We are an integrator automating pallet moves in one customer's packing hall, where filled pallets wait on fixed stands. We need a low-profile driverless transport robot that drives under a pallet, lifts it off its stand, carries it away and sets it down on another stand.

1. Quantity: 50 robots a year.
2. Payload: 1,000 kg, centred on a 1,200 × 800 mm Euro pallet (EN 13698-1), approached from its 800 mm side. The two openings there are 227.5 mm wide and 100 mm high, with centres 372.5 mm apart.
3. Stands: a ledge on each side reaches 100 mm in under the pallet and holds its underside 320 mm above the floor. The space below the ledges is 275 mm high. The posts stand 900 mm apart.
4. Lift the pallet at least 40 mm off the ledges. A full lift takes at most 6 s, and the load stays up if power fails.
5. Length at most 1,800 mm, controls included. The robot turns about within a 2.0 m circle.
6. Speed at least 0.9 m/s laden, forwards and backwards.
7. The floor is indoor concrete, out of flat by up to 10 mm over the robot's length. The drive must keep its grip, empty and laden.
8. Laden, it stops from full speed within 0.5 m when power is cut.
9. ISO 3691-4 applies. People must be detected ahead, behind and on both flanks, with an emergency stop in reach at each end.
10. It runs 8 hours on a charge at 20 moves an hour, each 60 m laden and 60 m empty. It recharges unattended at a dock that we build to suit the robot, supplying 58 V DC and 25 A.
11. Protection IP20.
12. Our service hoist lifts 400 kg; the complete robot must hang from it.
13. An unloaded robot without power can be pushed clear by hand. The battery comes out from above.

**Design reasoning**

**Getting at the pallet**

The stand decides the layout. Its ledges cover the pallet's outer bottom boards completely, so a flat platform rising from below would touch only the middle board, 145 mm wide, and the pallet could tip. I have to lift on the cross boards instead, through the two openings. Their undersides are at 320 + 100 = 420 mm.

That gives two narrow beams on a low body. The deck is at 250 mm, 25 mm under the ledges. The lowered beams top out at 398 mm, 22 mm under the cross boards. A 70 mm stroke takes them to 468 mm, which raises the pallet 48 mm. Each beam is 112 mm wide and 1,260 mm long, so it supports all three cross boards. The beams' centres are 375 mm apart. At the guards on their front tips, the widest place, 52 mm remains to the pallet's blocks.

**Lifting from 148 mm of height**

Each lift has to fit between deck and beam top. One long scissor per beam is the simple answer. Spread over 600 mm, with its pins 94 mm apart in height, it would ask (500 + 13) × 9.81 × 600/94 = 32 kN of a horizontal screw. I use two short scissors per beam instead, with 196 mm arms that lean the same way. Their sliders are tied to one nut by two link bars. The span is now 172 mm, and the force is 5.03 × 172/94 = 9.2 kN at the bottom, falling to 3.3 kN at the top.

A 20 × 5 ball screw needs 9,200 × 0.005/(2π × 0.9) = 8.1 N m for that. A 0.8 N m motor through a 20:1 planetary gearbox gives about 14 N m. The screw pulls in tension against two 7202 angular contact bearings. Even if one took all the thrust, its equivalent static load would be 0.26 × 9.2 = 2.4 kN. The nut travels 65 mm, or 13 turns, which takes 5.2 s at 150 rpm. A ball screw runs back under load, so the motor carries a 1.3 N m brake; holding takes about 0.33 N m.

The arms are 8 mm S355, laser-cut, with their three bush seats reamed in one jig. The pins are hardened shafting in dry bushes. The pivot blocks between the arms are milled from 6061 and the sliders from C45, because at most 200 a year of any one kind do not justify a casting tool. The scissors' fixed feet and the rails need one common plane. I mill those seats in the welded tray of each module, so the 1.6 m frame needs no milled seats.

Guide rods at both ends keep the beam square. Their flanges land on the guide blocks when the beam is down. If the drive overruns, a lug under each link bar meets the rear lower pivot 0.5 mm of nut travel later. At the top, a slider meets the drive block.

**Keeping weight on the tyres**

A steered axle at one end, turning about a fixed axle 560 mm from the middle, would sweep a radius of √(400² + 1,350²) = 1.41 m. That is too much for a 2.0 m circle. I put two driven wheels at mid-length and steer by their difference in speed. The body's farthest corner is then 0.87 m from the centre.

Castors at both ends make six points of support, and an uneven floor would unload the driven pair. Springs have to be set for one weight. If they give the tyres half of the empty 330 kg, the grip at a friction of 0.6 is 0.5 × 330 × 9.81 × 0.6 = 970 N. Stopping 1,330 kg within 0.5 m takes about 1,470 N.

So each side gets a rocker. It carries the drive wheel 187.5 mm behind its pivot and the front castor 375 mm ahead of it. With the rear castor 750 mm behind the pivot, a centred load always puts about half of the weight on the tyres: 1,330 × 9.81/4 = 3.26 kN each, and 1.63 kN on each castor, which is rated for 500 kg. The rocker swings 2.5° each way. That covers 375 × tan 2.5° = 16 mm of height difference under a drive wheel.

The rocker turns on a 40 mm C45 trunnion. On a level floor its load of 4.89 kN acts 117 mm outside the flange, so the stress there is 574 N m/6,280 mm³ = 91 MPa. The 1.5 mm fillet, shocks and a twisted floor add to that, so its fatigue strength is still to be worked out. The outer of the two 6205 wheel bearings carries 3.8 kN.

Each wheel has a 2.4 N m motor and a 30:1 right-angle gearbox, which give 64 N m rated and 150 N m peak. Rolling at 2% resistance while accelerating at 0.5 m/s² takes (261 + 665)/2 × 0.1 = 46 N m. Turning on the spot while the castors swing round may take about 100 N m. This estimate is above the rated torque, so it is allowed only briefly and must be tested.

**A frame of flat plates**

At 50 a year I want no moulds or dies. The frame is laser-cut S235: a 6 mm floor plate and top frame, 205 mm apart, with 5 mm walls whose tabs locate them for MIG welding. A long wall stands under each lift module, so the load goes straight down into it. The trunnions bolt to 15 mm S355 plates that stand between floor and top frame. Covers are 3 mm 5052 sheet, folded. The corner caps are laser-sintered PA12, since their curved edges and screw bosses would otherwise need a mould.

**Power and wiring**

The fixed electrical load is about 115 W, 40 W of it for holding the wheel brakes open. At 70% drive efficiency the specified driving adds about 155 W. Eight hours then take 2.2 kWh, and the 51.2 V, 50 Ah battery holds 2.56 kWh. Two contacts in the rear recess meet the dock. They stay dead until the safety controller closes their relay.

Cables run in ducts beside the battery. The wheel cables lie in an S that takes up the rocker's swing. Each lift motor's lead passes through a 22 mm grommet, plug included.

**Building and servicing**

The order is frame, electrics, drives, castors, deck, lift modules, covers. Each rocker is built on the bench with its drive and slides onto its trunnion from the side, where one circlip holds it. With covers, skirt posts and front castor off, it comes out the same way. The battery lifts out through a hatch between the beams. With the rear panel off and its cables unplugged, the electronics plate draws out after two screws. The front guide blocks are screwed from above, so with the beam off a lift motor comes out while its tray stays bolted down.

**Check against the brief**

1. Volume: met by processes without moulds or dies; not costed.
2. Payload: the lift drive has the force. I estimate a peak of about 180 MPa in the S355 beams; a load test must confirm it.
3. Stand: met, with 25 mm under the ledges and 50 mm to each post.
4. Lift: 48 mm on a level floor and 5.2 s plus ramps, met by calculation. With the drive wheels in a 10 mm dip, the pallet's front end sinks 10 mm, to 38 mm, a miss: the stroke must grow, or the buyer must limit the 40 mm to level floors. The brake holds the load.
5. Length: met, about 1,635 mm over buttons and keys. Turning circle: met at 1.74 m.
6. Speed: met, 100 rpm on 200 mm wheels is 1.05 m/s both ways.
7. Floor: the rockers follow 16 mm against the 10 mm asked. On a twisted floor one rear castor can still lift. The tyres then share their half of the weight unevenly, and one trunnion carries about 30% more, so the grip there is to be tested.
8. Stopping: the brakes give 120 N m a wheel, so 2,400/1,330 = 1.80 m/s² and 0.31 m, plus closing time. To be tested.
9. Safety: all four sides are watched; the rest is to be assessed. A scanner at each corner watches one end and one flank, and there is a stop button at each end. With scanners at two opposite corners only, the skirts would shade a sliver along the body, roughly 40 mm wide at the scissors and 85 mm at the far corner, where a leg could stand unseen as the robot turns. So each flank is watched from both ends. The scanners' axes are 45 mm inside the skirt's face, and the skirt starts about 525 mm from the front one. The view from the rear takes over 175 mm further on, where the sliver is 45 × 175/525 = 15 mm wide, too narrow for a leg. The second pair costs money, 14 W and two more inputs on the safety controller. The scissors are open at the sides, so the lifts are released only while all scanner fields are clear. At a stand the posts lie 50 mm from the flanks, so fields that leave them out yet still guard the scissors must be worked out. There is no stop button on the flanks.
10. Running time: 2.2 of 2.56 kWh by calculation, to be tested. That is 86% of a new battery, which must be replaced before it ages below that. The charging circuit is fused at 32 A for the dock's 25 A; unattended docking is to be tested.
11. IP20: not met yet. The covers end 68 mm above the rim, and IP2X allows 12.5 mm, so each unit inside must be IP20 itself. The bare input/output board needs a housing, and the bare charging terminals behind the rear panel need covers.
12. Mass: estimated at 330 kg, to be weighed. Three M12 lifting points are built in.
13. Pushing: levers under the side covers release the wheel brakes; the push force is to be tested. Battery from above: met, 210 × 480 mm through a 228 × 634 mm opening. The lifts cannot be lowered by hand, so a robot that fails with a pallet raised must be unloaded before it is pushed. The lift motor ends 3 mm from the front guide block, which leaves no room behind it for a hand release. This stays open: either the guide block moves to make that room, or the buyer must say how the pallet would be taken off.

design.py (build123d, millimetres) builds the pieces and their assembly, and ends with product, the parts list, where each made piece names the folder of its shop programs. Its other words: bodies: what moves as one, the first standing still; joins: how the copies of a body hold; joints: a tree, each at 0 in the pose drawn; stops: copies that meet at the end of a range; loops: pins that close a linkage; couples: gears, screws, belts and cables; rolls: how it runs on the floor; cables: drawn only; order: each copy with the way it comes from, and how far; show: about six seconds of the product at work; along: threaded on before the wire is fixed; carries: the load of its use; yearly: how many are made in a year; spec: the ratings, loads, sizes and flows of such a product; drives: what moves each axis; tools: tool points with their payload. Part 1 of 4:

FILE: design.py
"""Low-profile pallet transport robot: two scissor-lift beams on a differential-drive chassis. The controls are at -y."""

import math
from collections import defaultdict

from build123d import *


# ---------------------------------------------------------------- body and covers
HALF_W, HALF_L, CORNER = 400, 790, 42
DECK_Z, COVER_Z = 250, 108  # top and lower edge of the yellow body
SKIN, SKIN_R, SEAM = 3, 4, 0.5  # sheet, inside bend radius, half of the gap between two covers
SIDE_SEAM_X, SIDE_HALF_L = 321, 602
PANEL_X, PANEL_Y = 220, 668
SKIRT_Z, SKIRT_REAR, SKIRT_TOE, SKIRT_FRONT = 42, 158, -114, -290
SIDE_SCREWS = [(331, s * y) for s in (-1, 1) for y in (378, 414)]
CAP_W, CAP_H, CAP_R = 28, 28, 3
CAP_WALL, CAP_RIB_PITCH, CAP_BOSS, CAP_LEDGE = 3, 18, (12, 16), (50, 12)  # bosses: width, drop; ledges: reach inward, height
CORNER_SCREW = (-49, -50)  # from the body's corner
CAP_SCREWS = [(-40, -165), (-155, -40)]  # from below, behind the corner cover
COVER_SCREW_DROP, COVER_SCREWS_SIDE, COVER_SCREWS_END = 36, (-178, -81), (-167, -75)
RECESS, FRONT_RECESS_X, REAR_RECESS_X = 82, 103, 130  # the recesses slope at 45 degrees
CONSOLE_L = (RECESS - SKIN) * math.sqrt(2)
FRONT_TOP_SCREW, REAR_TOP_SCREW = (110, 98), (139, 104)  # x, and distance from the end face
PANEL_SCREW, PANEL_LOW_SCREW = (204, 214), (115, 163)  # x, z
CAMERA_X, CAMERA_Z, CAMERA_SLOT, CAMERA_PITCH = 167, 162, (22, 78), 92
WHITE_AT, BLUE_AT, STOP_AT, KEY_AT = (0, 24), (-60, 91), (0, 91), (60, 91)  # x, and distance down the slope
BUTTON_TRAVEL, STOP_TRAVEL, KEY_EYE, KEY_RING, KEY_BOW = 2.5, 4, 46, (24, 1.2), (28, 22, 4)
CONTROL_HOLE = 22.3  # IEC 60947-5-1 panel hole
HATCH_X, HATCH_FRONT, HATCH_REAR = 124, -473, 190
HINGE_X, HINGE_W, HINGE_LEAF, HINGE_T, HINGE_KNUCKLE = 84, 42, 39, 3, 9
HINGE_AXIS_Z = HINGE_KNUCKLE / 2 + 0.2
HINGE_SCREWS = [(x, 26) for x in (-12, 12)]
PULL_TAB, TAB_NOTCH = (34, 28, 1.2), 2  # webbing, round the hatch's edge
SOCKETS = [(0, -509), (-172, 754), (172, 754)]  # lifting points for M12 eye bolts
SOCKET_D, SOCKET_FLANGE = 32, (42, 14)
DECK_HOLES = [(s * x, y) for s in (-1, 1) for x, y in ((112, 660), (139, 656))]
RIM_T, RIM_W, RIM_R, RIM_L, RIM_ENDS = 4, 45, 55, 1552, (-415, -660)
RIM_SCREWS = [(s * x, -762) for s in (-1, 1) for x in (40, 168, 210)] + [(-370, -742), (370, -742), (-378, -600), (-378, -440)]

# ---------------------------------------------------------------- welded frame
FLOOR_Z, FRAME_T, WALL_T = 30, 6, 5
FLOOR_TOP, FRAME_TOP = FLOOR_Z + FRAME_T, DECK_Z - SKIN
FRAME_UNDER = FRAME_TOP - FRAME_T
WALL_H = FRAME_UNDER - FLOOR_TOP
BEAM_X = 187.5  # Euro pallet openings, EN 13698-1; a long wall stands under each beam
BULKHEAD_Y, OUTRIGGER_Y, RIB_X = 662.5, 462.5, 345
CROSS_WALL_YS = (-OUTRIGGER_Y, 195)
TAB_L, TAB_H, TAB_PLAY = 40, 5, 0.4
LONG_TABS, BULKHEAD_TABS, CROSS_TABS, OUTRIGGER_TAB = (-510, -300, -100, 100, 300, 510), (-280, -100, 100, 280), (-40, 40), 290
FLOOR_BAY_Y, FLOOR_BAY_X, FLOOR_EAR_Y = 335, 368, 650
WHEEL_NOTCH, GEARBOX_NOTCH = (305, 106), (210, 75)
SKIRT_POST, SKIRT_POST_Y = (24, 64), 125
SKIRT_POST_X = HALF_W - SKIN - SEAM - SKIRT_POST[0] / 2
CASTOR_X, CASTOR_Y, CASTOR_WELL, CASTOR_PLATE_T = 283, (BULKHEAD_Y + OUTRIGGER_Y) / 2, 184, 8
CASTOR_H, CASTOR_D, CASTOR_TRAIL, CASTOR_TOP = 105, 80, 40, (135, 110, 5)
CASTOR_W, CASTOR_GAP, CASTOR_CROWN = 32, 4, 2  # twin wheels roll round each other as the castor swivels
CASTOR_BOLTS = [(x, y) for x in (-52.5, 52.5) for y in (-40, 40)]
NOSE_PLATE_T = 4
WALL_FACE = BEAM_X + WALL_T / 2

# ---------------------------------------------------------------- lift module
BEAM_Z, BEAM_L, TRAY_L, BEAM_W, NOSE = 398, 1260, 1168, 112, 44
PLATE_T, SIDE_T, SIDE_H, EDGE_R = 6, 6, 20, 3
TRAY_CHEEK, TRAY_BEND_R = 24, 8
BED_Z, CEILING_Z = DECK_Z + PLATE_T, BEAM_Z - PLATE_T
SKIM, SKIM_R, RAIL_GROOVE = 0.5, 8, 20  # seats for the pivots and rails, milled in the welded tray
DRIVE_PAD, PIVOT_PAD, SKIM_Z = ((-35, 35), (-37, 80)), ((-30, 30), (-30, 30)), BED_Z - SKIM
CLIP_YS, CLIP_L, CLIP_NOSE, CLIP_BAR, CLIP_R, CLIP_PLAY = (-378, -48, 48, 378), 42, 12, (62, 16, 12), 5, 0.5
CLIP_TOP_SCREW, CLIP_SIDE_SCREW, CLIP_DOTS = (14, 15), (25, 18), (-12, 0, 12)
TIP_SCREWS = [(s * x, y) for s in (-1, 1) for x, y in ((39, 62), (28, 51), (27, 29), (13, 14))]  # from the tip
TIP_H, TIP_L, GUARD_T, GUARD_SCREWS, GUARD_SCREW_DROP, GUARD_WINDOW = 20, 70, 6, (15, 35, 55), 20, (21, 49, 15)
NOSE_H, NOSE_T, NOSE_SCREWS, NOSE_DOTS = 25, 15, [(-12, 11), (12, 11)], [(-28, 30), (28, 30)]
BRACKET_T, BRACKET_HOLE, LUG_W, LUG_S, LUG_SCREW_Z = 3, 7, 16, 38, 18
BRACKET_BOLTS = [(x, y) for x in (-46, 46) for y in (-9, -23)]  # from the tray's tip
TRAY_BOLTS = [(x, y) for x in (-41, 41) for y in (-333, -100, 96)]  # where the scissors lift the tray
BEAM_RIB, BEAM_RIB_Y = (10, 180), 255  # over the rear roller
BEAM_HOLES = [(0, -572), (-30, -535), (0, -270), (0, 123)]
BEAM_DOTS = [(s * x, y) for s in (-1, 1) for x, y in ((13, -529), (8, -251), (8, -38), (8, 167))] + [(0, 419)]
PIVOT_DOTS = [(x, y) for x in (-29, 29) for y in (-6, 6)]
PIVOT_YS, LOW_Z, HIGH_Z = (-308, 120), 276, 370  # the pinned front ends of both scissors
ARM_L, ARM_W, ARM_T, ARM_END_R = 196, 40, 8, 16
OUTER_WINDOW, INNER_WINDOW = (42, 18, 2, 44), (52, 16, 7, 47)  # length, width, corner, distance from the middle
SPAN = math.sqrt(ARM_L**2 - (HIGH_Z - LOW_Z) ** 2)
STROKE = 70  # rise of the beams
SLIDE = SPAN - math.sqrt(ARM_L**2 - (HIGH_Z - LOW_Z + STROKE) ** 2)
# Pins, bushes, rollers, rails, ball screw, bearings and guide rods inside the module
PIN_D, PIN_PLAY, PIN_END, END_PLAY = 15, 0.04, 1.2, 0.1
PIN_SHIM, PIN_SHIM_D = 0.5, 26  # under each bush's flange, picked to suit the arms' rolled plate
BUSH_PRESS, CUP_PRESS, SEAT_PRESS = 0.045, 0.03, 0.015  # the axle's seat is m5, between a shoulder and a circlip
BUSH_OD, BUSH_FLANGE, BUSH_WALL = 17, 23, 1
INNER_X = 27
ARM_SEAT = BUSH_WALL + PIN_SHIM + END_PLAY
OUTER_X = INNER_X + ARM_T + ARM_SEAT
INNER_GAP, OUTER_GAP = 2 * (INNER_X - ARM_SEAT), 2 * (OUTER_X - ARM_SEAT)  # widths of the blocks between the arms
CIRCLIPS = {15: (14.3, 1, 2.2, 3.6), 25: (23.9, 1.2, 3, 4.4), 40: (37.5, 1.75, 4.4, 6)}  # DIN 471: groove, thickness, width, lugs
ROLLER_D, NEEDLE_OD, NEEDLE_L = 28, 21, 16
TRACK, TRACK_SHIFT, TRACK_SCREWS = (40, 150, 8), -7, (-63, 0, 63)
UPPER_SCREWS = [(x, y) for x in (-29, 29) for y in (-15, 15)]
LOWER_L = 50
LOWER_SCREWS, LOWER_DOWELS = [(x, y) for x in (-17, 17) for y in (-16, 16)], [(0, -16), (0, 16)]
DRIVE_SCREWS, DRIVE_DOWELS = [(x, y) for x in (-14, 14) for y in (-19, 64)], [(0, 22), (0, 48)]
DOWEL_D, DOWEL_L, DOWEL_DEPTH = 8, 16, 12
DOWEL_TIGHT, DOWEL_SLIP = 7.97, 8.03  # in the tray, in the blocks
LINK_DOWEL, LINK_TIGHT, LINK_SLIP = (6, 45), 5.97, 6.03  # in the sliders and the nut housing, in the link bars
LINK_SLOT = 2  # the second dowel of each pair has so much room in the link bars, along the pair's line
RAIL_L, RAIL_W, RAIL_H, RAIL_SHIFT, RAIL_SCREWS = 150, 15, 10, -20, (-60, -20, 20, 60)  # from the slider's pins
CARRIAGE_W, CARRIAGE_H, CARRIAGE_PITCH = 32, 16, 25
SLIDER_NOSE, SLIDER_BOSS, SLIDER_TAIL, SLIDER_TOP = 32, 14, 94, 12
SLIDER_SCREWS, SLIDER_DOWELS, SLIDER_SCREW_RISE = (41, 56, 71), (26, 86), 5
STUB_D, STUB_L, STUB_PRESS = 12, 18, 0.04
BAR_GAP, BAR_T, BAR_Z = 34, 5, (273, 296, 344)  # foot, lower edge, upper edge
STOP_LUG, STOP_LUG_Z, STOP_LUG_R = (16, 48), 264, 12  # under each link bar: width at tip and root, lower edge, radius at the root
STOP_GAP = 0.5  # from that lug to the lower pivot, once the beam rests on its end blocks
SCREW_Z, SCREW_D, LEAD, THREAD_L = 319, 20, 5, 170
NUT_D, NUT_L, NUT_FLANGE, NUT_PCD, NUT_ANGLES, NUT_Y = 36, 41, (58, 44, 10), 47, (0, 45, 135, 180, 225, 315), 6
HOUSING_W, HOUSING_L, TONGUE_L = 48, 44, 52
TONGUE_SCREWS = [(y, z) for y in (56, 73) for z in (-16, 16)]  # from the nut's flange and the screw's axis
TONGUE_DOWELS = [(88, -16), (88, 16)]
DRIVE_BODY, DRIVE_FLANGE = 45, 62  # widths of the drive block
BLOCK_FRONT, BLOCK_REAR, BEARING_SEAT = -32, 58, 52  # drive block, from its pin
THRUST_BEARING = (15, 35, 11)
LOCK_NUT_H, JOURNAL_L, DRIVE_END_D, DRIVE_END_L, COUPLING = 7.7, 31, 12, 20, (24, 40)
LIFT_FRAME, LIFT_BOLT, LIFT_GEAR_L, LIFT_MOTOR_L, LIFT_CAP_L, LIFT_RATIO = 60, 24.75, 62, 65, 30, 20
GEAR_PLATE = (27, 14, 0.5)
MOTOR_FLANGE, MOTOR_RIM = 10, 10  # a servo motor's spigot is its frame less the rim
GUIDE_D, GUIDE_L, GUIDE_BUSH, FLANGE_D, FLANGE_T, FLANGE_R = 20, 130, (23, 25), 42, 8, 15.5
GUIDE_CHAMFER, GUIDE_PLAY = 3, 0.4  # the rods of a welded beam stand a metre apart
GUIDE_H = CEILING_Z - FLANGE_T - BED_Z
FRONT_GUIDE_Y, FRONT_GUIDE, FRONT_GUIDE_SCREWS = -521, (62, 42), [(x, y) for x in (-21, 21) for y in (-12, 12)]
FRONT_GUIDE_FOOT, FRONT_GUIDE_SINK = 55, 11  # it is unscrewed from above to free the motor
REAR_GUIDE_Y, REAR_GUIDE, REAR_GUIDE_SCREWS, REAR_ROD_X = 465, (92, 82), [(x, y) for x in (-30, 30) for y in (-29, 29)], 28
RODS = [(0, FRONT_GUIDE_Y, -90), (-REAR_ROD_X, REAR_GUIDE_Y, 0), (REAR_ROD_X, REAR_GUIDE_Y, 180)]  # x, y, angle of the flange
TIE_Z = 298
SWITCH_AT, SWITCH_YS, SWITCH_Z, SWITCH_BOLTS = (-36, 311), (14, 72), 46, [(12.5, 8), (12.5, 26)]
SWITCH_SETTING = 6  # each switch slides so far in its slots
MOTOR_WAY, SWITCH_WAY, PALLET_WAY = (-20, -480, 30), (-22, 408, 16), (-13, -551, 20)  # x, y, diameter
GROMMETS = {"Grommet": (SWITCH_WAY[:2], (18, 14, 21, 2)), "Motor grommet": (MOTOR_WAY[:2], (26, 22, 30, 2))}  # place; hole, bore, flange and its thickness
PALLET_SENSOR, SENSOR_NUT = (12, -30, 20), (15, 2.5)  # thread, foot, lens; flats, height

# ---------------------------------------------------------------- travel drive
WHEEL_D, WHEEL_W, WHEEL_X, TYRE_T = 200, 60, 360, 14
AXLE_Z = WHEEL_D / 2
CARRIER_X, CARRIER_T, MOTOR_TILT = 322, 10, 8
# On each side a rocker carries the drive wheel and the front castor: the tyres take half of the weight, empty or laden.
ROCKER_Y, ROCKER_Z, ROCKER_SWING = -CASTOR_Y / 3, 140, 2.5
BOX, BOX_WALL, BOX_R, BOX_ENDS = 50, 4, 8, (-470, -70)  # EN 10219 hollow section
BOX_X, BOX_Z = CARRIER_X - CARRIER_T - BOX / 2, CASTOR_H - BOX / 2
ROCKER_EYE, ROCKER_LAP, ROCKER_TUBE = 45, 60, (60, 110)  # the plates' reach round the pivot and along the box; outside, length
ROCKER_BUSH, SUPPORT_WASHER = (44, 26, 53, 2), (50, 2.5)  # outside, length, flange and its thickness; outside, thickness
CASTOR_SEAT_T, CASTOR_SEAT_TAIL, JAW_ROOT = 15, (32, 165), 215
PIVOT_PLATE = (120, 15)
TRUNNION_D, TRUNNION_FLANGE, TRUNNION_PCD, TRUNNION_PILOT, TRUNNION_END, TRUNNION_R = 40, (100, 12), 80, (25, 8), 4.5, 1.5
HUB_BEARING, HUB_SPACER, HUB_PILOT, HUB_FLANGE, HUB_PCD, HUB_OD = (25, 52, 15), 13, 62, (120, 8), 100, 68
HUB_INNER, HUB_REACH, HUB_SPIGOT = -2, 9, 4  # from the carrier's outer face: the inner bearing, and the pilot, which stops short of the gearbox
HUB_CIRCLIP = (55, 2, 4.7, 6.7, 2.15)  # DIN 472: groove, thickness, width, lugs, width of the groove
HUB_OUTER = HUB_INNER + 2 * HUB_BEARING[2] + HUB_SPACER
WHEEL_SEAT, WHEEL_WEB, WHEEL_PCD = 55, 10, 46
AXLE_END_D, AXLE_END, AXLE_FLANGE = 20, -72, (64, 10)
AXLE_KEY, AXLE_KEY_Z = (6, 32, 3.5), -48  # DIN 6885: width, length, depth in the shaft
GEAR_CUBE, GEAR_DEPTH, GEAR_REACH, WHEEL_RATIO = 90, 96, 112, 30
MOTOR_FRAME, MOTOR_BOLT, MOTOR_L, MOTOR_SHAFT = 80, 31.8, 120, (19, 35)
BRAKE_D, BRAKE_L, BRAKE_PCD, ENCODER_D, ENCODER_L = 87, 42.3, 72, 44, 24
LEVER_Z, LEVER_L, LEVER_YOKE, LEVER_THROW, BRAKE_TURN = 30, 118, (47, 3, 14), 10, 120  # the release lever ends in the gap under the side cover

# ---------------------------------------------------------------- electrics
BATTERY, BATTERY_Y, TRAY_T = (210, 480, 170), -180, 2
BATTERY_BOLTS = [(x, s * 260) for s in (-1, 1) for x in (-22, 22)]
FOAM, FOAM_GAP, CLAMP_SETTING = (60, 15, 6), 4, 3  # pads under the clamps, squeezed by a third
DUCT, DUCT_Y, DUCT_XS, DUCT_SCREWS = (28, 440, 40), -40, (134, 166), (-180, 180)
LIFT_DRIVER_Y, WHEEL_DRIVER_X, DRIVER_Z, DRIVER_PITCH = -350, 255, 174, 118
SHELF_W, SHELF_T, SHELF_R, SHELF_Z, SHELF_NOSE = 280, 4, 6, 70, (200, 250)  # a drawer; its nose is narrower up to this y
SHELF_TONGUE, SHELF_TONGUE_X, SHELF_PLAY, SHELF_FLANGE = (30, 7.5), 70, 0.6, 26
SHELF_SCREWS = [(-100, 52), (100, 52)]  # x, z
SHELF_Y, UNIT_Z = BULKHEAD_Y + WALL_T / 2, SHELF_Z + SHELF_T
UNITS = {  # middle, seat, size over the flanges; the fuses and the isolator lie under the hatch
    "Fuse holder": ((-55, 114), FLOOR_TOP, (100, 36, 30)), "Bus block": ((-46, 164), FLOOR_TOP, (120, 44, 32)),
    "Isolator": ((64, 130), FLOOR_TOP, (90, 68, 48)), "Control fuse": ((62, 177), FLOOR_TOP, (90, 22, 24)),
    "Contactor": ((-20, 275), UNIT_Z, (76, 50, 62)), "Charge relay": ((65, 275), UNIT_Z, (76, 44, 40)), "Inertial sensor": ((-100, 275), UNIT_Z, (60, 36, 22)),
    "Converter": ((-70, 360), UNIT_Z, (120, 80, 36)), "Radio": ((-80, 470), UNIT_Z, (100, 56, 26)),
    "Computer": ((-58, 585), UNIT_Z, (160, 110, 48)), "Safety controller": ((82, 585), UNIT_Z, (110, 110, 56))}
SAFETY_ROWS = (("supply", "coil", "charge coil", "right lift"), ("left lift", "blue", "stop", "key"),
               ("left wheel", "left speed", "front scanner", "right wheel"), ("computer", "rear scanner", "rear stop", "right speed"))
UNIT_PLUGS = {  # from the unit's middle
    "Fuse holder": {"in": (-28, 0), "out": (28, 0)}, "Isolator": {"in": (-26, -25), "out": (-26, 25), "tap": (26, 25)},
    "Bus block": {name: (24 * k - 36, y) for y, row in ((-11, ("left lift", "minus", "charge", "right lift")), (11, ("left wheel", "return", "plus", "right wheel"))) for k, name in enumerate(row)},
    "Control fuse": {"in": (-22, 0), "control": (0, 0), "charge": (22, 0)},
    "Contactor": {"in": (17, -8), "out": (-17, -8), "coil": (17, 14)}, "Charge relay": {"battery": (17, -10), "contact": (17, 10), "coil": (-17, 10)},
    "Converter": {"in": (38, -25), "return": (0, -25), "key": (-38, -25), "board": (38, 0), "safety": (38, 25), "computer": (-38, 25)},
    "Computer": {"supply": (0, -42), "left camera": (-56, -42), "right camera": (56, -20), "safety": (56, 42), "board": (56, -42), "radio": (-20, -42), "inertial": (-38, -42), "battery": (30, -42)},
    "Safety controller": {**{name: (22 * k - 33, 28 * j - 42) for j, row in enumerate(SAFETY_ROWS) for k, name in enumerate(row)},
                          "front left scanner": (22, -28), "rear right scanner": (22, 28)},
    "Radio": {"link": (28, -14), "left aerial": (-28, 14), "right aerial": (-8, 14)}, "Inertial sensor": {"link": (0, 0)}}
PLUG = (13, 13, 8)
BATTERY_PLUGS, BATTERY_PLUG_Z = {"plus": -83, "minus": -58, "data": 72}, 135
BOARD, BOARD_AT, BOARD_POST = (120, 80, 1.6), (65, 420), 10
BOARD_HOLES = [(x, y) for x in (-55, 55) for y in (-35, 35)]
BOARD_PLUGS = {"supply": (-38, -32), "bus": (-21, -32), "white": (18, -32),
               **{name: (-40 + 16 * k, 32) for k, name in enumerate(("left down", "left up", "left pallet", "right pallet", "right up", "right down"))}}
AERIAL, AERIAL_AT = (10, 45, 1), (-122, -14)  # inside a rear corner cap: from the body's corner, and under the deck's level
SCANNER_AT, SCANNER_Z, SCANNER_BRACKET_T = (355, -730), 150, 4  # outboard of the bulkheads and castors
SCANNER, SCANNER_TURN = (80, 48, 100), 45  # width, height of the case, in all; each looks along one end and one flank
SCANNER_SCREWS, SCANNER_BOLTS = [(x, y) for x in (-22, 22) for y in (-22, 22)], [(-20, 28), (20, 28)]
CHARGE_BLOCK, CHARGE_PAD, CHARGE_X, CHARGE_SCREWS = (72, 70, 8), (64, 36, 4), 82, [(0, -27), (0, 27)]
CHARGE_STUD, CONTACT_SLEEVE = 18, (5.3, 10, 15)  # pad, sleeve and terminal are clamped metal to metal
RING_TERMINAL = (9.5, 1, 5.6, 8.3, 13.5)  # ring, its thickness, barrel, to the sleeve, sleeve's length

# ---------------------------------------------------------------- threads and fasteners
PITCH = {3: 0.5, 4: 0.7, 5: 0.8, 6: 1, 8: 1.25, 10: 1.5, 12: 1.75}
CLEARANCE = {3: 3.4, 4: 4.5, 5: 5.5, 6: 6.6, 8: 9, 10: 11}
SUNK_HEAD = {m: 2.24 * m for m in CLEARANCE}  # ISO 10642
CAP_HEAD = {3: 5.5, 4: 7, 5: 8.5, 6: 10, 8: 13, 10: 16}  # ISO 4762
BUTTON_HEAD = {3: 5.7, 4: 7.6, 5: 9.5, 6: 10.5}  # ISO 7380
NUTS = {4: (7, 3.2, 5), 5: (8, 4.7, 6.2)}  # flats, height of ISO 4032, height of ISO 10511
WASHERS = {4: (4.3, 9, 0.8), 5: (5.3, 10, 1)}  # ISO 7089
INSERT_D, INSERT_L, LEAD_IN = 5, 8, 0.5
UP, DOWN, LEFT, RIGHT, FRONT, REAR = (0, 0, 1), (0, 0, -1), (-1, 0, 0), (1, 0, 0), (0, -1, 0), (0, 1, 0)
ABOVE, BELOW = (Align.CENTER, Align.CENTER, Align.MIN), (Align.CENTER, Align.CENTER, Align.MAX)
SIDES = (-1, 1)
DIAGONAL = math.sqrt(0.5)


# ================================================================ features
def spot(point, normal=UP, x_dir=None):
    """A place on a face, its z along the face's normal."""
    return Location(Plane(point, x_dir=x_dir, z_dir=normal))


def level(points, z, normal=UP):
    return [spot((x, y, z), normal) for x, y in points]


def shifted(points, dx=0, dy=0):
    return [(x + dx, y + dy) for x, y in points]


def mirrored(half):
    """An outline from its half at +x."""
    return [*half, *[(-x, y) for x, y in reversed(half)]]


def quartered(quarter):
    """An outline from its quarter at +x, +y."""
    return mirrored([*[(x, -y) for x, y in reversed(quarter)], *quarter])


def ring_of(radius, angles):
    return [(radius * math.cos(math.radians(a)), radius * math.sin(math.radians(a))) for a in angles]


def square_of(half):
    return [(x * half, y * half) for x in SIDES for y in SIDES]


def drilled(d, places, depth):
    with Locations(*places):
        Cylinder(d / 2, depth, align=BELOW, mode=Mode.SUBTRACT)


def tapped_blind(m, places, depth):
    """A blind thread, with two pitches of pilot hole under it."""
    drilled(m, places, depth)
    drilled(round(m - PITCH[m] + 0.01, 1), places, depth + 2 * PITCH[m])


def bevelled(d, places, size=LEAD_IN):
    with Locations(*places):
        Cone(d / 2, d / 2 + size, size, align=BELOW, mode=Mode.SUBTRACT)


def countersunk(m, places, depth):
    drilled(CLEARANCE[m], places, depth)
    bevelled(CLEARANCE[m], places, (SUNK_HEAD[m] - CLEARANCE[m]) / 2)


def round_bar(d, low, high, mode=Mode.ADD):
    with Locations((0, 0, low)):
        Cylinder(d / 2, high - low, align=ABOVE, mode=mode)


def block(xs, ys, zs, mode=Mode.ADD):
    with Locations((xs[0], ys[0], zs[0])):
        Box(xs[1] - xs[0], ys[1] - ys[0], zs[1] - zs[0], align=Align.MIN, mode=mode)


def about(size):
    return -size / 2, size / 2


def window(xs, ys, radius=12):
    with Locations((sum(xs) / 2, sum(ys) / 2)):
        RectangleRounded(abs(xs[1] - xs[0]), abs(ys[1] - ys[0]), radius, mode=Mode.SUBTRACT)


def holes(d, points):
    with Locations(*points):
        Circle(d / 2, mode=Mode.SUBTRACT)


def nearest(sketch, points):
    return [sketch.vertices().sort_by_distance((x, y, 0))[0] for x, y in points]


def folded(line, t, r):
    """Section of a folded sheet: the metal lies left of the line, r is the inside radius."""
    points = [Vector(p) for p in line]
    ways = [(b - a).normalized() for a, b in zip(points, points[1:])]
    normals = [Vector(-w.Y, w.X) for w in ways]
    mitres = [normals[0], *[(a + b) / (1 + a.dot(b)) for a, b in zip(normals, normals[1:])], normals[-1]]
    back = [(p.X + t * m.X, p.Y + t * m.Y) for p, m in zip(points, mitres)]
    with BuildSketch() as section:
        Polygon(*line, *reversed(back), align=None)
        for k in range(1, len(line) - 1):
            outside, inside = (line[k], back[k]) if ways[k - 1].cross(ways[k]).Z > 0 else (back[k], line[k])
            fillet(nearest(section, [outside]), r + t)
            fillet(nearest(section, [inside]), r)
    return section.sketch


def turned(profile):
    """Half section of a turned piece, as (diameter, z)."""
    with BuildSketch(Plane.XZ) as section:
        Polygon(*[(d / 2, z) for d, z in profile], align=None)
    return section.sketch


def sleeve(bore, outside, length, edge=0.3):
    with BuildPart() as tube:
        round_bar(outside, 0, length)
        round_bar(bore, 0, length, Mode.SUBTRACT)
        chamfer(tube.edges().filter_by(GeomType.CIRCLE), edge)
    return tube.part


def key_seat(d, width, length, z, depth):
    """DIN 6885 keyway in a shaft along z, on its +x side."""
    with BuildSketch(Plane.YZ.offset(d / 2 - depth)) as seat:
        with Locations((0, z)):
            SlotOverall(length, width, rotation=90)
    return seat.sketch


# ================================================================ welded frame
def tab_slots():
    along_y = [(s * BEAM_X, y) for s in SIDES for y in LONG_TABS]
    along_x = [(x, s * BULKHEAD_Y) for s in SIDES for x in BULKHEAD_TABS] + [(x, y) for y in CROSS_WALL_YS for x in CROSS_TABS]
    along_x += [(s * OUTRIGGER_TAB, e * OUTRIGGER_Y) for s in SIDES for e in SIDES]
    with Locations(*along_y):
        Rectangle(WALL_T + TAB_PLAY, TAB_L + TAB_PLAY, mode=Mode.SUBTRACT)
    with Locations(*along_x):
        Rectangle(TAB_L + TAB_PLAY, WALL_T + TAB_PLAY, mode=Mode.SUBTRACT)


def wall_blank(start, end, tabs):
    """A wall from the floor plate to the top frame, with its tabs."""
    with Locations((start, 0)):
        Rectangle(end - start, WALL_H, align=Align.MIN)
    with Locations(*[(x, WALL_H / 2) for x in tabs]):
        Rectangle(TAB_L, WALL_H + 2 * TAB_H)


def unit_screws(name):
    (x, y), _, (length, _, _) = UNITS[name]
    return [(x + s * (length / 2 - 5), y) for s in SIDES]


def corner_line(inset):
    """The chamfered corner at +x, +y, from the side seam to the end seam; the origin is the body's corner."""
    cut = CORNER + inset * math.tan(math.pi / 8)
    return [(-inset, SIDE_HALF_L + SEAM - HALF_L), (-inset, -cut), (-cut, -inset), (PANEL_X + SEAM - HALF_W, -inset)]


def at_corners(points):
    return [(sx * (HALF_W + x), sy * (HALF_L + y)) for sx in SIDES for sy in SIDES for x, y in points]


def both_rims(points):
    return [(s * x, s * y) for s in SIDES for x, y in points]


def both_modules(points):
    return [p for s in SIDES for p in shifted(points, s * BEAM_X)]


def cable_ways(round_flanges=False):
    for at, (hole, _, flange, _) in GROMMETS.values():
        holes(flange + 2 if round_flanges else hole, both_modules([at]))
    holes(PALLET_WAY[2], both_modules([PALLET_WAY[:2]]))


MODULE_BOLTS = both_modules([(x, e * (TRAY_L / 2 - y)) for e in SIDES for x, y in BRACKET_BOLTS] + TRAY_BOLTS)
SKIRT_POSTS = [(x * SKIRT_POST_X, y * SKIRT_POST_Y) for x in SIDES for y in SIDES]
HINGE_BOLTS = [(s * HINGE_X + x, HATCH_REAR + y) for s in SIDES for x, y in HINGE_SCREWS]
HATCH_BOLTS = [(s * HINGE_X + x, -y) for s in SIDES for x, y in HINGE_SCREWS]
PANEL_BOLTS = [(s * x, e * (HALF_L - y)) for s in SIDES for e, (x, y) in ((-1, FRONT_TOP_SCREW), (1, REAR_TOP_SCREW))]
DUCT_BOLTS = [(s * x, DUCT_Y + y) for s in SIDES for x in DUCT_XS for y in DUCT_SCREWS]
CASTOR_WELLS = [(x * CASTOR_X, y * CASTOR_Y) for x in SIDES for y in SIDES]
TRUNNION_BOLTS = ring_of(TRUNNION_PCD / 2, range(0, 360, 60))
FLOOR_UNITS = [name for name, (_, z, _) in UNITS.items() if z == FLOOR_TOP]
PLATE_UNITS = [name for name in UNITS if name not in FLOOR_UNITS]


def make_floor_plate():
    with BuildPart() as plate:
        with BuildSketch() as outline:
            (gear_x, gear_y), (wheel_x, wheel_y), inset = GEARBOX_NOTCH, WHEEL_NOTCH, 12
            ear = [(HALF_W - 5, wheel_y), (HALF_W - 5, 2 * SKIRT_POST_Y - wheel_y), (FLOOR_BAY_X, 2 * SKIRT_POST_Y - wheel_y)]  # under a skirt post
            Polygon(*quartered([(gear_x, gear_y), (wheel_x, gear_y), (wheel_x, wheel_y), *ear, (FLOOR_BAY_X, FLOOR_BAY_Y), (HALF_W, FLOOR_BAY_Y),
                                (HALF_W, FLOOR_EAR_Y), (HALF_W - inset, FLOOR_EAR_Y), (HALF_W - inset, RIM_L / 2 - 4)]), align=None)
            ends = outline.vertices().filter_by(lambda v: abs(v.Y) > FLOOR_EAR_Y + 1)
            fillet(outline.vertices().filter_by(lambda v: abs(v.Y) < FLOOR_EAR_Y + 1), 4)
            fillet(nearest(outline, [(v.X, v.Y) for v in ends]), RIM_R - inset)
            tab_slots()
            holes(CASTOR_WELL, CASTOR_WELLS)
            holes(4, DUCT_BOLTS + [p for name in FLOOR_UNITS for p in unit_screws(name)])
            holes(5, both_rims(RIM_SCREWS))
            holes(6, shifted(BATTERY_BOLTS, dy=BATTERY_Y))
        extrude(amount=FRAME_T)
        countersunk(6, level(SKIRT_POSTS, 0, DOWN), FRAME_T)
    return plate.part


def make_top_frame():
    with BuildPart() as frame:
        with BuildSketch() as outline:
            side, first, second, end = shifted(corner_line(CAP_W + SEAM), HALF_W, HALF_L)
            nose_x, nose_y, notch_x, notch_y = PANEL_X - SEAM, HALF_L - SKIN - NOSE_PLATE_T, REAR_RECESS_X + 2 * SKIN, HALF_L - RECESS - 8
            Polygon(*quartered([(335, FLOOR_BAY_Y), (390, 350), (390, side[1] - 1), (side[0], side[1] - 1), first, second,
                                (nose_x, end[1]), (nose_x, nose_y), (notch_x, nose_y), (notch_x, notch_y)]), align=None)
            window(about(228), (-452, 182))  # the battery goes in here
            window(about(PULL_TAB[0] + 10), (HATCH_FRONT - 4, -430), 4)
            window(about(290), (235, 575))  # over the electronics
            window(about(220), (-645, -545))
            for sx in SIDES:
                for sy in SIDES:
                    window((sx * 255, sx * 312), (sy * 190, sy * 440))
                    window((sx * 255, sx * 345), (sy * 485, sy * 640))
            tab_slots()
            cable_ways()
            holes(SOCKET_D + TAB_PLAY, SOCKETS)
            holes(4, [(s * x, y) for s in SIDES for x, y in SIDE_SCREWS] + PANEL_BOLTS + HINGE_BOLTS + at_corners(CAP_SCREWS))
            holes(CLEARANCE[4], at_corners([CORNER_SCREW]))
            holes(6, MODULE_BOLTS)
        extrude(amount=FRAME_T)
    return frame.part


def make_long_wall():
    with BuildPart() as wall:
        with BuildSketch():
            wall_blank(*about(2 * BULKHEAD_Y - WALL_T), LONG_TABS)
            for s in SIDES:
                window((s * 497, s * 627), (100, 180))
            for ys in ((-115, -20), (20, 170), (235, 315)):
                window(ys, (50, 165))
            window((-300, -262), (90, 165))  # cables to the lift driver
            window((345, 455), (50, 175))  # cables to the wheel driver and the end switches
            holes(4, [(LIFT_DRIVER_Y, DRIVER_Z - FLOOR_TOP + s * DRIVER_PITCH / 2) for s in SIDES])
        extrude(amount=WALL_T)
    return wall.part


def make_bulkhead():
    with BuildPart() as wall:
        with BuildSketch():
            wall_blank(-RIB_X, RIB_X, BULKHEAD_TABS)
            with Locations((0, SCANNER_Z - FLOOR_TOP + 20)):
                RectangleRounded(2 * SCANNER_AT[0] + 70, 60, 8)  # ears for the scanners
            window(about(320), (26, 164))
            for s in SIDES:
                window((s * 215, s * 285), (100, 180))
            holes(5, [(s * SCANNER_AT[0] + x, SCANNER_Z - FLOOR_TOP + z) for s in SIDES for x, z in SCANNER_BOLTS])
            holes(6, shifted(SHELF_SCREWS, dy=-FLOOR_TOP))
        extrude(amount=WALL_T)
    return wall.part


def make_cross_wall():
    with BuildPart() as wall:
        with BuildSketch():
            wall_blank(*about(2 * BEAM_X - WALL_T), CROSS_TABS)
            window(about(180), (70, 170))
            for s in SIDES:
                window((s * 116, s * 177), (6, 170), 6)  # in line with the ducts
            with Locations(*[(s * SHELF_TONGUE_X, SHELF_Z + SHELF_T / 2 - FLOOR_TOP) for s in SIDES]):
                Rectangle(SHELF_TONGUE[0] + SHELF_PLAY, SHELF_T + SHELF_PLAY, mode=Mode.SUBTRACT)
        extrude(amount=WALL_T)
    return wall.part


def outrigger_blank():
    tip, low = HALF_W - SKIN - SEAM, COVER_Z - FLOOR_TOP + 6
    wall_blank(WALL_FACE, RIB_X, [OUTRIGGER_TAB])
    Polygon((RIB_X, low - 20), (tip, low), (tip, WALL_H - 6), (tip - 6, WALL_H), (RIB_X, WALL_H), align=None)  # backs the side cover


def make_outrigger():
    with BuildPart() as rib:
        with BuildSketch():
            outrigger_blank()
            window((200, 330), (100, 180))
            holes(4, [(WHEEL_DRIVER_X, DRIVER_Z - FLOOR_TOP + s * DRIVER_PITCH / 2) for s in SIDES])
        extrude(amount=WALL_T)
    return rib.part


def jaw_height(z, swing):
    """Where a level face of the rocker meets the front outrigger at the end of its swing."""
    reach, angle = OUTRIGGER_Y + WALL_T / 2 + ROCKER_Y, math.radians(swing)
    return ROCKER_Z - FLOOR_TOP + (z - ROCKER_Z) / math.cos(angle) - reach * math.tan(angle)


def make_front_outrigger():
    """The rocker slides in between its jaws, which are the rocker's stops."""
    with BuildPart() as rib:
        with BuildSketch():
            outrigger_blank()
            window((JAW_ROOT, HALF_W + 20), (jaw_height(CASTOR_H - BOX, ROCKER_SWING), jaw_height(CASTOR_H + CASTOR_SEAT_T, -ROCKER_SWING)))
            window((WALL_FACE - 20, 250), (135, 185))  # the lift motor's lead
        extrude(amount=WALL_T)
    return rib.part


def make_pivot_plate():
    """Stands against the long wall, from the floor plate to the top frame; the origin is on the rocker's axis."""
    with BuildPart() as plate:
        width, thickness = PIVOT_PLATE
        block((FLOOR_TOP - ROCKER_Z, FRAME_UNDER - ROCKER_Z), about(width), (0, thickness))
        drilled(TRUNNION_PILOT[0], [spot((0, 0, thickness))], thickness)
        drilled(10, level(TRUNNION_BOLTS, thickness), thickness)
    return plate.part


def make_castor_plate():
    with BuildPart() as plate:
        with BuildSketch() as outline:
            root = WALL_FACE - CASTOR_X
            with Locations((root, 0)):
                Rectangle(CASTOR_TOP[0] / 2 - root, BULKHEAD_Y - OUTRIGGER_Y - WALL_T, align=(Align.MIN, Align.CENTER))
            chamfer(outline.vertices().group_by(Axis.X)[0], 8)  # clears the walls' welds
            holes(8, CASTOR_BOLTS)
        extrude(amount=CASTOR_PLATE_T)
    return plate.part


NOSE_PLATE_TOP = FRAME_TOP - SKIN_R  # clear of the panel's bend


def make_camera_plate():
    with BuildPart() as plate:
        with BuildSketch() as outline:
            upper, lower = (PANEL_SCREW[0] - CAMERA_X, PANEL_SCREW[1] - CAMERA_Z), (CAMERA_X - PANEL_LOW_SCREW[0], PANEL_LOW_SCREW[1] - CAMERA_Z)
            Polygon(*mirrored([(20, -53), (lower[0] + 7, -12), (lower[0] + 7, 10), (upper[0] + 8, 24), (upper[0] + 8, NOSE_PLATE_TOP - CAMERA_Z)]), align=None)
            RectangleRounded(CAMERA_SLOT[0] + 1, CAMERA_SLOT[1] + 1, 8, mode=Mode.SUBTRACT)
            holes(4, [(s * x, y) for s in SIDES for x, y in (upper, lower)])
        extrude(amount=NOSE_PLATE_T)
        countersunk(3, level([(0, s * CAMERA_PITCH / 2) for s in SIDES], NOSE_PLATE_T), NOSE_PLATE_T)
    return plate.part


def make_rear_tab():
    with BuildPart() as tab:
        t, top, low = FRAME_T, FRAME_UNDER - PANEL_SCREW[1], PANEL_LOW_SCREW[1] - PANEL_SCREW[1]
        extrude(Plane.YZ * folded([(top, t - 30), (top, t), (low - 12, t)], t, t), amount=10, both=True)
        drilled(4, level([(0, 0), (0, low)], t), t)
    return tab.part


def make_skirt_post():
    """Keeps the side cover off the tyre."""
    with BuildPart() as post:
        round_bar(SKIRT_POST[0], 0, SKIRT_POST[1])
        chamfer(post.edges().filter_by(GeomType.CIRCLE), 1)
        tapped_blind(6, [spot((0, 0, 0), DOWN)], 12)
    return post.part


def make_lifting_socket():
    (flange, depth), top = SOCKET_FLANGE, FRAME_T - 1
    with BuildPart() as socket:
        revolve(turned([(12, -depth), (flange - 1, -depth), (flange, 0.5 - depth), (flange, 0), (SOCKET_D, 0), (SOCKET_D, top - 0.5), (SOCKET_D - 1, top), (12, top)]), Axis.Z)
    return socket.part


def make_rim():
    with BuildPart() as rim:
        with BuildSketch() as outline:
            RectangleRounded(2 * HALF_W, RIM_L, RIM_R)
            RectangleRounded(2 * (HALF_W - RIM_W), RIM_L - 2 * RIM_W, RIM_R - RIM_W + 10, mode=Mode.SUBTRACT)
            Polygon((-HALF_W, -HALF_L), (HALF_W, -HALF_L), (HALF_W, RIM_ENDS[1]), (0, RIM_ENDS[1]), (0, RIM_ENDS[0]), (-HALF_W, RIM_ENDS[0]), align=None, mode=Mode.INTERSECT)
            fillet(nearest(outline, [(s * x, y) for s, y in zip(SIDES, RIM_ENDS) for x in (HALF_W, HALF_W - RIM_W)]), 4)
            holes(CASTOR_WELL, CASTOR_WELLS)  # under the covers
            holes(CLEARANCE[5], RIM_SCREWS)
        extrude(amount=RIM_T)
    return rim.part


# ================================================================ deck, covers and caps
def make_deck():
    with BuildPart() as deck:
        with BuildSketch():
            side, first, second, end = shifted(corner_line(CAP_W + SEAM), HALF_W, HALF_L)
            Polygon(*quartered([(SIDE_SEAM_X - SEAM, side[1]), side, first, second, end, (end[0], PANEL_Y - SEAM)]), align=None)
            window(about(2 * (HATCH_X + SEAM)), (HATCH_FRONT - SEAM, HATCH_REAR + SEAM), 2)
            cable_ways(round_flanges=True)
            holes(BUTTON_HEAD[4] + 2.4, both_modules(RAIL_BOLTS))  # under the trays
            holes(SOCKET_D, SOCKETS[:1])
            holes(CLEARANCE[6], MODULE_BOLTS)
            holes(CLEARANCE[4], HINGE_BOLTS + DECK_HOLES)
        extrude(amount=SKIN)
        countersunk(4, level(at_corners([CORNER_SCREW]), SKIN), SKIN)
    return deck.part


def make_hatch():
    with BuildPart() as hatch:
        with BuildSketch():
            with Locations((0, -SEAM)):
                RectangleRounded(2 * (HATCH_X - SEAM), HATCH_REAR - HATCH_FRONT - 2 * SEAM, 2, align=(Align.CENTER, Align.MAX))
            with Locations((0, HATCH_FRONT - HATCH_REAR + SEAM)):
                Rectangle(PULL_TAB[0] + 1, 2 * TAB_NOTCH, mode=Mode.SUBTRACT)
            holes(CLEARANCE[4], HATCH_BOLTS)
        extrude(amount=SKIN)
    return hatch.part


def make_pull_tab():
    """Glued under the hatch; its free end lies on top. The origin is on the hatch's front edge."""
    with BuildPart() as tab:
        width, length, t = PULL_TAB
        fold = TAB_NOTCH - 0.5
        extrude(Plane.YZ * folded([(length + 10, 0), (fold, 0), (fold, SKIN), (length, SKIN)], t, 0.5), amount=width / 2, both=True)
    return tab.part


def make_side_cover_right():
    with BuildPart() as cover:
        low, skirt, end = COVER_Z - DECK_Z, SKIRT_Z - DECK_Z, SIDE_HALF_L - SEAM
        extrude(Plane.XZ * folded([(0, skirt), (0, 0), (SIDE_SEAM_X + SEAM - HALF_W, 0)], SKIN, SKIN_R), amount=end, both=True)
        with BuildSketch(Plane.YZ):  # the skirt guards the wheel
            Polygon((-end, low), (-end, skirt), (SKIRT_TOE, skirt), (SKIRT_FRONT, low), align=None)
            Polygon((SKIRT_REAR, skirt), (end, skirt), (end, low), (SKIRT_REAR, low), align=None)
        extrude(amount=-SKIN, mode=Mode.SUBTRACT)
        countersunk(4, level(shifted(SIDE_SCREWS, -HALF_W), 0), SKIN)
    return cover.part


def make_side_cover_left():
    return mirror(make_side_cover_right(), Plane.YZ)


def cover_screws(inset=0):
    return [spot((-inset, y, -COVER_SCREW_DROP), RIGHT) for y in COVER_SCREWS_SIDE] + [spot((x, -inset, -COVER_SCREW_DROP), REAR) for x in COVER_SCREWS_END]


def make_corner_cover_right():
    with BuildPart() as cover:
        extrude(Plane.XY.offset(COVER_Z - DECK_Z) * folded(corner_line(0), SKIN, SKIN_R), amount=DECK_Z - COVER_Z - CAP_H - SEAM)
        countersunk(4, cover_screws(), SKIN)
    return cover.part


def make_corner_cover_left():
    return mirror(make_corner_cover_right(), Plane.YZ)


def cap_inserts():
    return cover_screws(SKIN) + level([CORNER_SCREW], FRAME_UNDER - DECK_Z)


def make_corner_cap_right():
    with BuildPart() as cap:
        with BuildSketch(Plane.XY.offset(-CAP_H)) as rim:
            Polygon(*corner_line(0), *reversed(corner_line(CAP_W)), align=None)
            fillet(nearest(rim, corner_line(0)[1:3]), SKIN + SKIN_R)
        extrude(amount=CAP_H)
        outer = Wire.make_polygon([(x, y, 0) for x, y in corner_line(0)], close=False)
        fillet(cap.edges().group_by(Axis.Z)[-1].filter_by(lambda e: outer.distance_to(e @ 0.5) < 1), CAP_R)
        width, drop = CAP_BOSS
        bosses = [(-SKIN - width / 2, y) for y in COVER_SCREWS_SIDE] + [(x, -SKIN - width / 2) for x in COVER_SCREWS_END]
        with BuildSketch(Plane.XY.offset(-CAP_H)):  # hollow from below
            Polygon(*corner_line(0), *reversed(corner_line(CAP_W)), align=None)
            offset(amount=-CAP_WALL, kind=Kind.INTERSECTION)
            with Locations(*bosses):
                Rectangle(width + 8, width + 8, mode=Mode.SUBTRACT)
            for ledge, angle in zip([CORNER_SCREW, *CAP_SCREWS], (45, 0, 90)):  # ribs behind the ledges
                with Locations(Location(ledge, angle)), GridLocations(1, CAP_RIB_PITCH, 1, 2):
                    Rectangle(2 * CAP_W, CAP_WALL, align=(Align.MIN, Align.CENTER), mode=Mode.SUBTRACT)
        extrude(amount=CAP_H - CAP_WALL, mode=Mode.SUBTRACT)
        with Locations(*level(bosses, -CAP_H)):  # behind the corner cover
            Box(width, width, drop, align=BELOW)
        with BuildSketch(Plane.XY.offset(FRAME_UNDER - DECK_Z)):  # ledges under the top frame
            with Locations(CORNER_SCREW, *CAP_SCREWS):
                Circle(18)
            Polygon(*corner_line(CAP_W), *reversed(corner_line(CAP_LEDGE[0])), align=None, mode=Mode.INTERSECT)
        extrude(amount=-CAP_LEDGE[1])
        drilled(INSERT_D, cap_inserts(), INSERT_L + 2)
        drilled(CLEARANCE[4], level(CAP_SCREWS, FRAME_UNDER - DECK_Z), CAP_LEDGE[1])
    return cap.part


def make_corner_cap_left():
    return mirror(make_corner_cap_right(), Plane.YZ)


def panel_screws(top, low_x):
    """Screws of an end panel; the origin is the middle of its upper edge."""
    face = [(PANEL_SCREW[0], PANEL_SCREW[1] - DECK_Z), (low_x, PANEL_LOW_SCREW[1] - DECK_Z)]
    return level([(s * top[0], top[1]) for s in SIDES], 0) + [spot((s * x, 0, z), FRONT) for s in SIDES for x, z in face]


def end_panel(recess_x, screws):
    with BuildPart() as panel:
        extrude(Plane.YZ * folded([(HALF_L - PANEL_Y - SEAM, 0), (0, 0), (0, COVER_Z - DECK_Z)], SKIN, SKIN_R), amount=PANEL_X - SEAM, both=True)
        block(about(2 * recess_x), (0, RECESS), (-RECESS, 0), Mode.SUBTRACT)
        countersunk(4, screws, SKIN)
    return panel.part


def make_front_panel():
    with BuildPart() as panel:
        add(end_panel(FRONT_RECESS_X, panel_screws(FRONT_TOP_SCREW, PANEL_LOW_SCREW[0])))
        with BuildSketch(Plane.XZ):
            with Locations(*[(s * CAMERA_X, CAMERA_Z - DECK_Z) for s in SIDES]):
                RectangleRounded(*CAMERA_SLOT, 8)
        extrude(amount=-SKIN, mode=Mode.SUBTRACT)
    return panel.part


def make_rear_panel():
    with BuildPart() as panel:
        add(end_panel(REAR_RECESS_X, panel_screws(REAR_TOP_SCREW, PANEL_SCREW[0])))
        drilled(SOCKET_D, level([(x, HALF_L - y) for x, y in SOCKETS[1:]], 0), SKIN)
    return panel.part


def make_console():
    with BuildPart() as console:
        with BuildSketch():
            Rectangle(2 * FRONT_RECESS_X, CONSOLE_L, align=(Align.CENTER, Align.MAX))
            holes(CONTROL_HOLE, [(x, -s) for x, s in (WHITE_AT, BLUE_AT, STOP_AT, KEY_AT)])
        extrude(amount=SKIN)
    return console.part


def make_rear_console():
    with BuildPart() as console:
        with BuildSketch():
            Rectangle(2 * REAR_RECESS_X, CONSOLE_L, align=(Align.CENTER, Align.MAX))
            holes(CONTROL_HOLE, [(STOP_AT[0], -STOP_AT[1])])  # the second stop button
            for s in SIDES:  # the charging contacts
                holes(CLEARANCE[4], shifted(CHARGE_SCREWS, s * CHARGE_X, -CONSOLE_L / 2))
                window((s * (CHARGE_X - 30), s * (CHARGE_X + 30)), (-CONSOLE_L / 2 - 13, -CONSOLE_L / 2 + 13), 8)
        extrude(amount=SKIN)
    return console.part

def make_cheek():
    with BuildPart() as cheek:
        with BuildSketch() as outline:
            side, lap = RECESS - SKIN, SKIN * DIAGONAL
            Polygon((0, 0), (0, -side - 2 * lap), (lap, -side - 2 * lap), (side + 2 * lap, -lap), (side + 2 * lap, 0), align=None)
            fillet(nearest(outline, [(0, 0)]), SKIN_R + 0.2)
        extrude(amount=SKIN)
    return cheek.part


def hinge_leaf(knuckles):
    """A leaf lies along +y from the hinge's axis."""
    with BuildPart() as leaf:
        with BuildSketch():
            with Locations((0, HINGE_KNUCKLE / 2 + 0.3)):
                RectangleRounded(HINGE_W, HINGE_LEAF - HINGE_KNUCKLE / 2, 2, align=(Align.CENTER, Align.MIN))
        extrude(amount=HINGE_T)
        for xs in knuckles:
            with Locations(spot((xs[0], 0, HINGE_AXIS_Z), RIGHT)):
                Cylinder(HINGE_KNUCKLE / 2, xs[1] - xs[0], align=ABOVE)
            block(xs, (1, HINGE_KNUCKLE), (0, HINGE_T))
        countersunk(4, level(HINGE_SCREWS, HINGE_T), HINGE_T)
    return leaf.part


def make_hinge_fixed_leaf():
    with BuildPart() as leaf:
        add(hinge_leaf([(-HINGE_W / 2, -9.1), (9.1, HINGE_W / 2)]))
        with Locations(spot((0, 0, HINGE_AXIS_Z), RIGHT)):
            Cylinder(2, HINGE_W - 2)  # the pin, with its friction spring
    return leaf.part


def make_hinge_moving_leaf():
    with BuildPart() as leaf:
        add(hinge_leaf([(-9, 9)]))
        drilled(4.08, [spot((9, 0, HINGE_AXIS_Z), RIGHT)], 18)
    return leaf.part


# ================================================================ lift module: tray and beam
def on_nose(s, out=0):
    """A point s along the chamfer of a tip and out from it; the tip is the origin and points to -y."""
    return BEAM_W / 2 + (out - s) * DIAGONAL, NOSE - (out + s) * DIAGONAL


def nose_spots(along, z, out=0):
    """Screw places on both chamfers of a tip and on its flat."""
    slants = [spot((k * on_nose(s, out)[0], on_nose(s, out)[1], z), (k, -1, 0)) for k in SIDES for s in along]
    return slants + [spot((0, -out, z), FRONT)]


def vee(out, start=0):
    """A tip's outline from left to right, moved out by so much."""
    (x, y), flat = on_nose(start, out), BEAM_W / 2 - NOSE + out * math.tan(math.pi / 8)
    return [(-x, y), (-flat, -out), (flat, -out), (x, y)]


def at_tips(points, length):
    return [(e * x, e * (y - length / 2)) for e in SIDES for x, y in points]


def at_scissors(points, dy=0):
    return [p for y in PIVOT_YS for p in shifted(points, dy=y + dy)]


def rod_screws(x, y, angle):
    return shifted(ring_of(FLANGE_R, [angle, angle + 120, angle + 240]), x, y)


def clip_notches(places):
    with Locations(*places):
        Rectangle(2 * (SIDE_T + CLIP_PLAY), CLIP_L + 2 * CLIP_PLAY, mode=Mode.SUBTRACT)


def pointed(length):
    return quartered([(BEAM_W / 2, length / 2 - NOSE), (BEAM_W / 2 - NOSE, length / 2)])


CLIP_PLACES = [(s * BEAM_W / 2, y) for s in SIDES for y in CLIP_YS]
CLIP_BOLTS = [(s * (BEAM_W / 2 - CLIP_TOP_SCREW[0]), y + e * CLIP_TOP_SCREW[1]) for s in SIDES for y in CLIP_YS for e in SIDES]
CLIP_SIDE_YS = [y + e * CLIP_SIDE_SCREW[0] for y in CLIP_YS for e in SIDES]
CLIP_HOLES = [(CLIP_TOP_SCREW[0], e * CLIP_TOP_SCREW[1]) for e in SIDES]
CLIP_SIDE_Z = CLIP_SIDE_SCREW[1] - PLATE_T
TRACK_BOLTS = at_scissors([(0, y) for y in TRACK_SCREWS], SPAN + TRACK_SHIFT)
RAIL_BOLTS = at_scissors([(0, y) for y in RAIL_SCREWS], SPAN + RAIL_SHIFT)
FRONT_GUIDE_BOLTS, REAR_GUIDE_BOLTS = shifted(FRONT_GUIDE_SCREWS, dy=FRONT_GUIDE_Y), shifted(REAR_GUIDE_SCREWS, dy=REAR_GUIDE_Y)
DOWELS = shifted(DRIVE_DOWELS, dy=PIVOT_YS[0]) + shifted(LOWER_DOWELS, dy=PIVOT_YS[1])


RAIL_SEAT = (RAIL_W / 2 - RAIL_GROOVE, RAIL_W / 2), tuple(SPAN + RAIL_SHIFT + y for y in about(RAIL_L + 2 * SKIM_R))  # the rail is pushed against its right edge
TRAY_SEATS = [(xs, (y0 + ys[0], y0 + ys[1])) for y0, pad in zip(PIVOT_YS, (DRIVE_PAD, PIVOT_PAD)) for xs, ys in (pad, RAIL_SEAT)]


def make_tray_plate():
    with BuildPart() as plate:
        with BuildSketch() as outline:
            Polygon(*pointed(TRAY_L), align=None)
            fillet(outline.vertices().filter_by(lambda v: abs(v.X) > NOSE), TRAY_BEND_R + SIDE_T)
            clip_notches(CLIP_PLACES)
            holes(MOTOR_WAY[2], [MOTOR_WAY[:2]])
            holes(SWITCH_WAY[2], [SWITCH_WAY[:2]])
            holes(PALLET_SENSOR[0] + 0.5, [PALLET_WAY[:2]])
            holes(DOWEL_TIGHT, DOWELS)
            holes(CLEARANCE[6], TRAY_BOLTS)
            holes(CLEARANCE[4], RAIL_BOLTS)
            holes(4, shifted(SWITCH_BOLTS, *SWITCH_AT))
            holes(6, FRONT_GUIDE_BOLTS)
        extrude(amount=PLATE_T)
        with BuildSketch(Plane.XY.offset(PLATE_T)):
            for xs, ys in TRAY_SEATS:
                with Locations((xs[0], ys[0])):
                    RectangleRounded(xs[1] - xs[0], ys[1] - ys[0], SKIM_R, align=Align.MIN)
        extrude(amount=-SKIM, mode=Mode.SUBTRACT)
        countersunk(5, level(CLIP_BOLTS + at_tips(NOSE_SCREWS, TRAY_L), 0, DOWN), PLATE_T)
        countersunk(6, level(REAR_GUIDE_BOLTS + shifted(LOWER_SCREWS, dy=PIVOT_YS[1]), 0, DOWN), PLATE_T)
        countersunk(8, level(shifted(DRIVE_SCREWS, dy=PIVOT_YS[0]), 0, DOWN), PLATE_T)
    return plate.part


def make_tray_side():
    with BuildPart() as side:
        x, y = on_nose(TRAY_CHEEK)
        x, y, corner = x - BEAM_W / 2, TRAY_L / 2 - y, TRAY_L / 2 - NOSE
        extrude(folded([(x, -y), (0, -corner), (0, corner), (x, y)], SIDE_T, TRAY_BEND_R), amount=SIDE_H)
        with Locations(*[(0, y, 0) for y in CLIP_YS]):
            Box(3 * SIDE_T, CLIP_L + 2 * CLIP_PLAY, CLIP_NOSE - PLATE_T + CLIP_PLAY, align=ABOVE, mode=Mode.SUBTRACT)
        countersunk(4, [spot((0, y, CLIP_SIDE_Z), RIGHT) for y in CLIP_SIDE_YS], SIDE_T)
    return side.part


def make_beam_plate():
    with BuildPart() as plate:
        with BuildSketch():
            Polygon(*pointed(BEAM_L), align=None)
            clip_notches(CLIP_PLACES)
            holes(5, BEAM_HOLES)
            holes(3, BEAM_DOTS + at_scissors(PIVOT_DOTS))
            holes(7, [PALLET_WAY[:2]])  # the pallet sensor looks through here
        extrude(amount=PLATE_T)
        with BuildSketch(Plane.XZ) as section:
            Rectangle(BEAM_W, PLATE_T, align=(Align.CENTER, Align.MIN))
            fillet(section.vertices().group_by(Axis.Y)[-1], EDGE_R)
        extrude(amount=BEAM_L, both=True, mode=Mode.INTERSECT)
        flanges = [p for rod in RODS for p in rod_screws(*rod)]
        countersunk(5, level(CLIP_BOLTS + TRACK_BOLTS + flanges + at_scissors(UPPER_SCREWS) + at_tips(TIP_SCREWS, BEAM_L), PLATE_T), PLATE_T)
        countersunk(6, level([rod[:2] for rod in RODS], PLATE_T), PLATE_T)
    return plate.part


def make_beam_side():
    with BuildPart() as side:
        with BuildSketch():
            Rectangle(BEAM_L - 2 * NOSE, SIDE_H, align=(Align.CENTER, Align.MIN))
            with Locations(*[(y, 0) for y in CLIP_YS]):
                Rectangle(CLIP_L + 2 * CLIP_PLAY, 2 * (CLIP_NOSE - PLATE_T + CLIP_PLAY), mode=Mode.SUBTRACT)
            holes(3, [(y + dy, CLIP_SIDE_Z) for y in CLIP_YS for dy in CLIP_DOTS])
        extrude(amount=SIDE_T)
        countersunk(4, level([(y, CLIP_SIDE_Z) for y in CLIP_SIDE_YS], SIDE_T), SIDE_T)
    return side.part


def make_beam_rib():
    with BuildPart() as rib:
        Box(*BEAM_RIB, SIDE_H, align=BELOW)
    return rib.part


def make_edge_clip():
    """The origin is on the beam's outer edge; x and z point inward."""
    with BuildPart() as clip:
        block((0, SIDE_T), about(CLIP_L), (0, CLIP_NOSE))
        fillet(clip.edges().filter_by(Axis.Y).group_by(Axis.Z)[0].sort_by(Axis.X)[0], CLIP_R)
        block((SIDE_T, SIDE_T + CLIP_BAR[1]), about(CLIP_L), (PLATE_T, CLIP_NOSE))  # tongue
        drilled(CLEARANCE[5], level(CLIP_HOLES, CLIP_NOSE), CLIP_NOSE)
    return clip.part


def make_clip_bar():
    """Takes the four screws of an edge clip; same origin."""
    with BuildPart() as bar:
        length, width, height = CLIP_BAR
        block((SIDE_T, SIDE_T + width), about(length), (CLIP_NOSE, CLIP_NOSE + height))
        drilled(5, level(CLIP_HOLES, CLIP_NOSE + height), height)
        drilled(4, [spot((SIDE_T, e * CLIP_SIDE_SCREW[0], CLIP_SIDE_SCREW[1]), LEFT) for e in SIDES], width)
    return bar.part
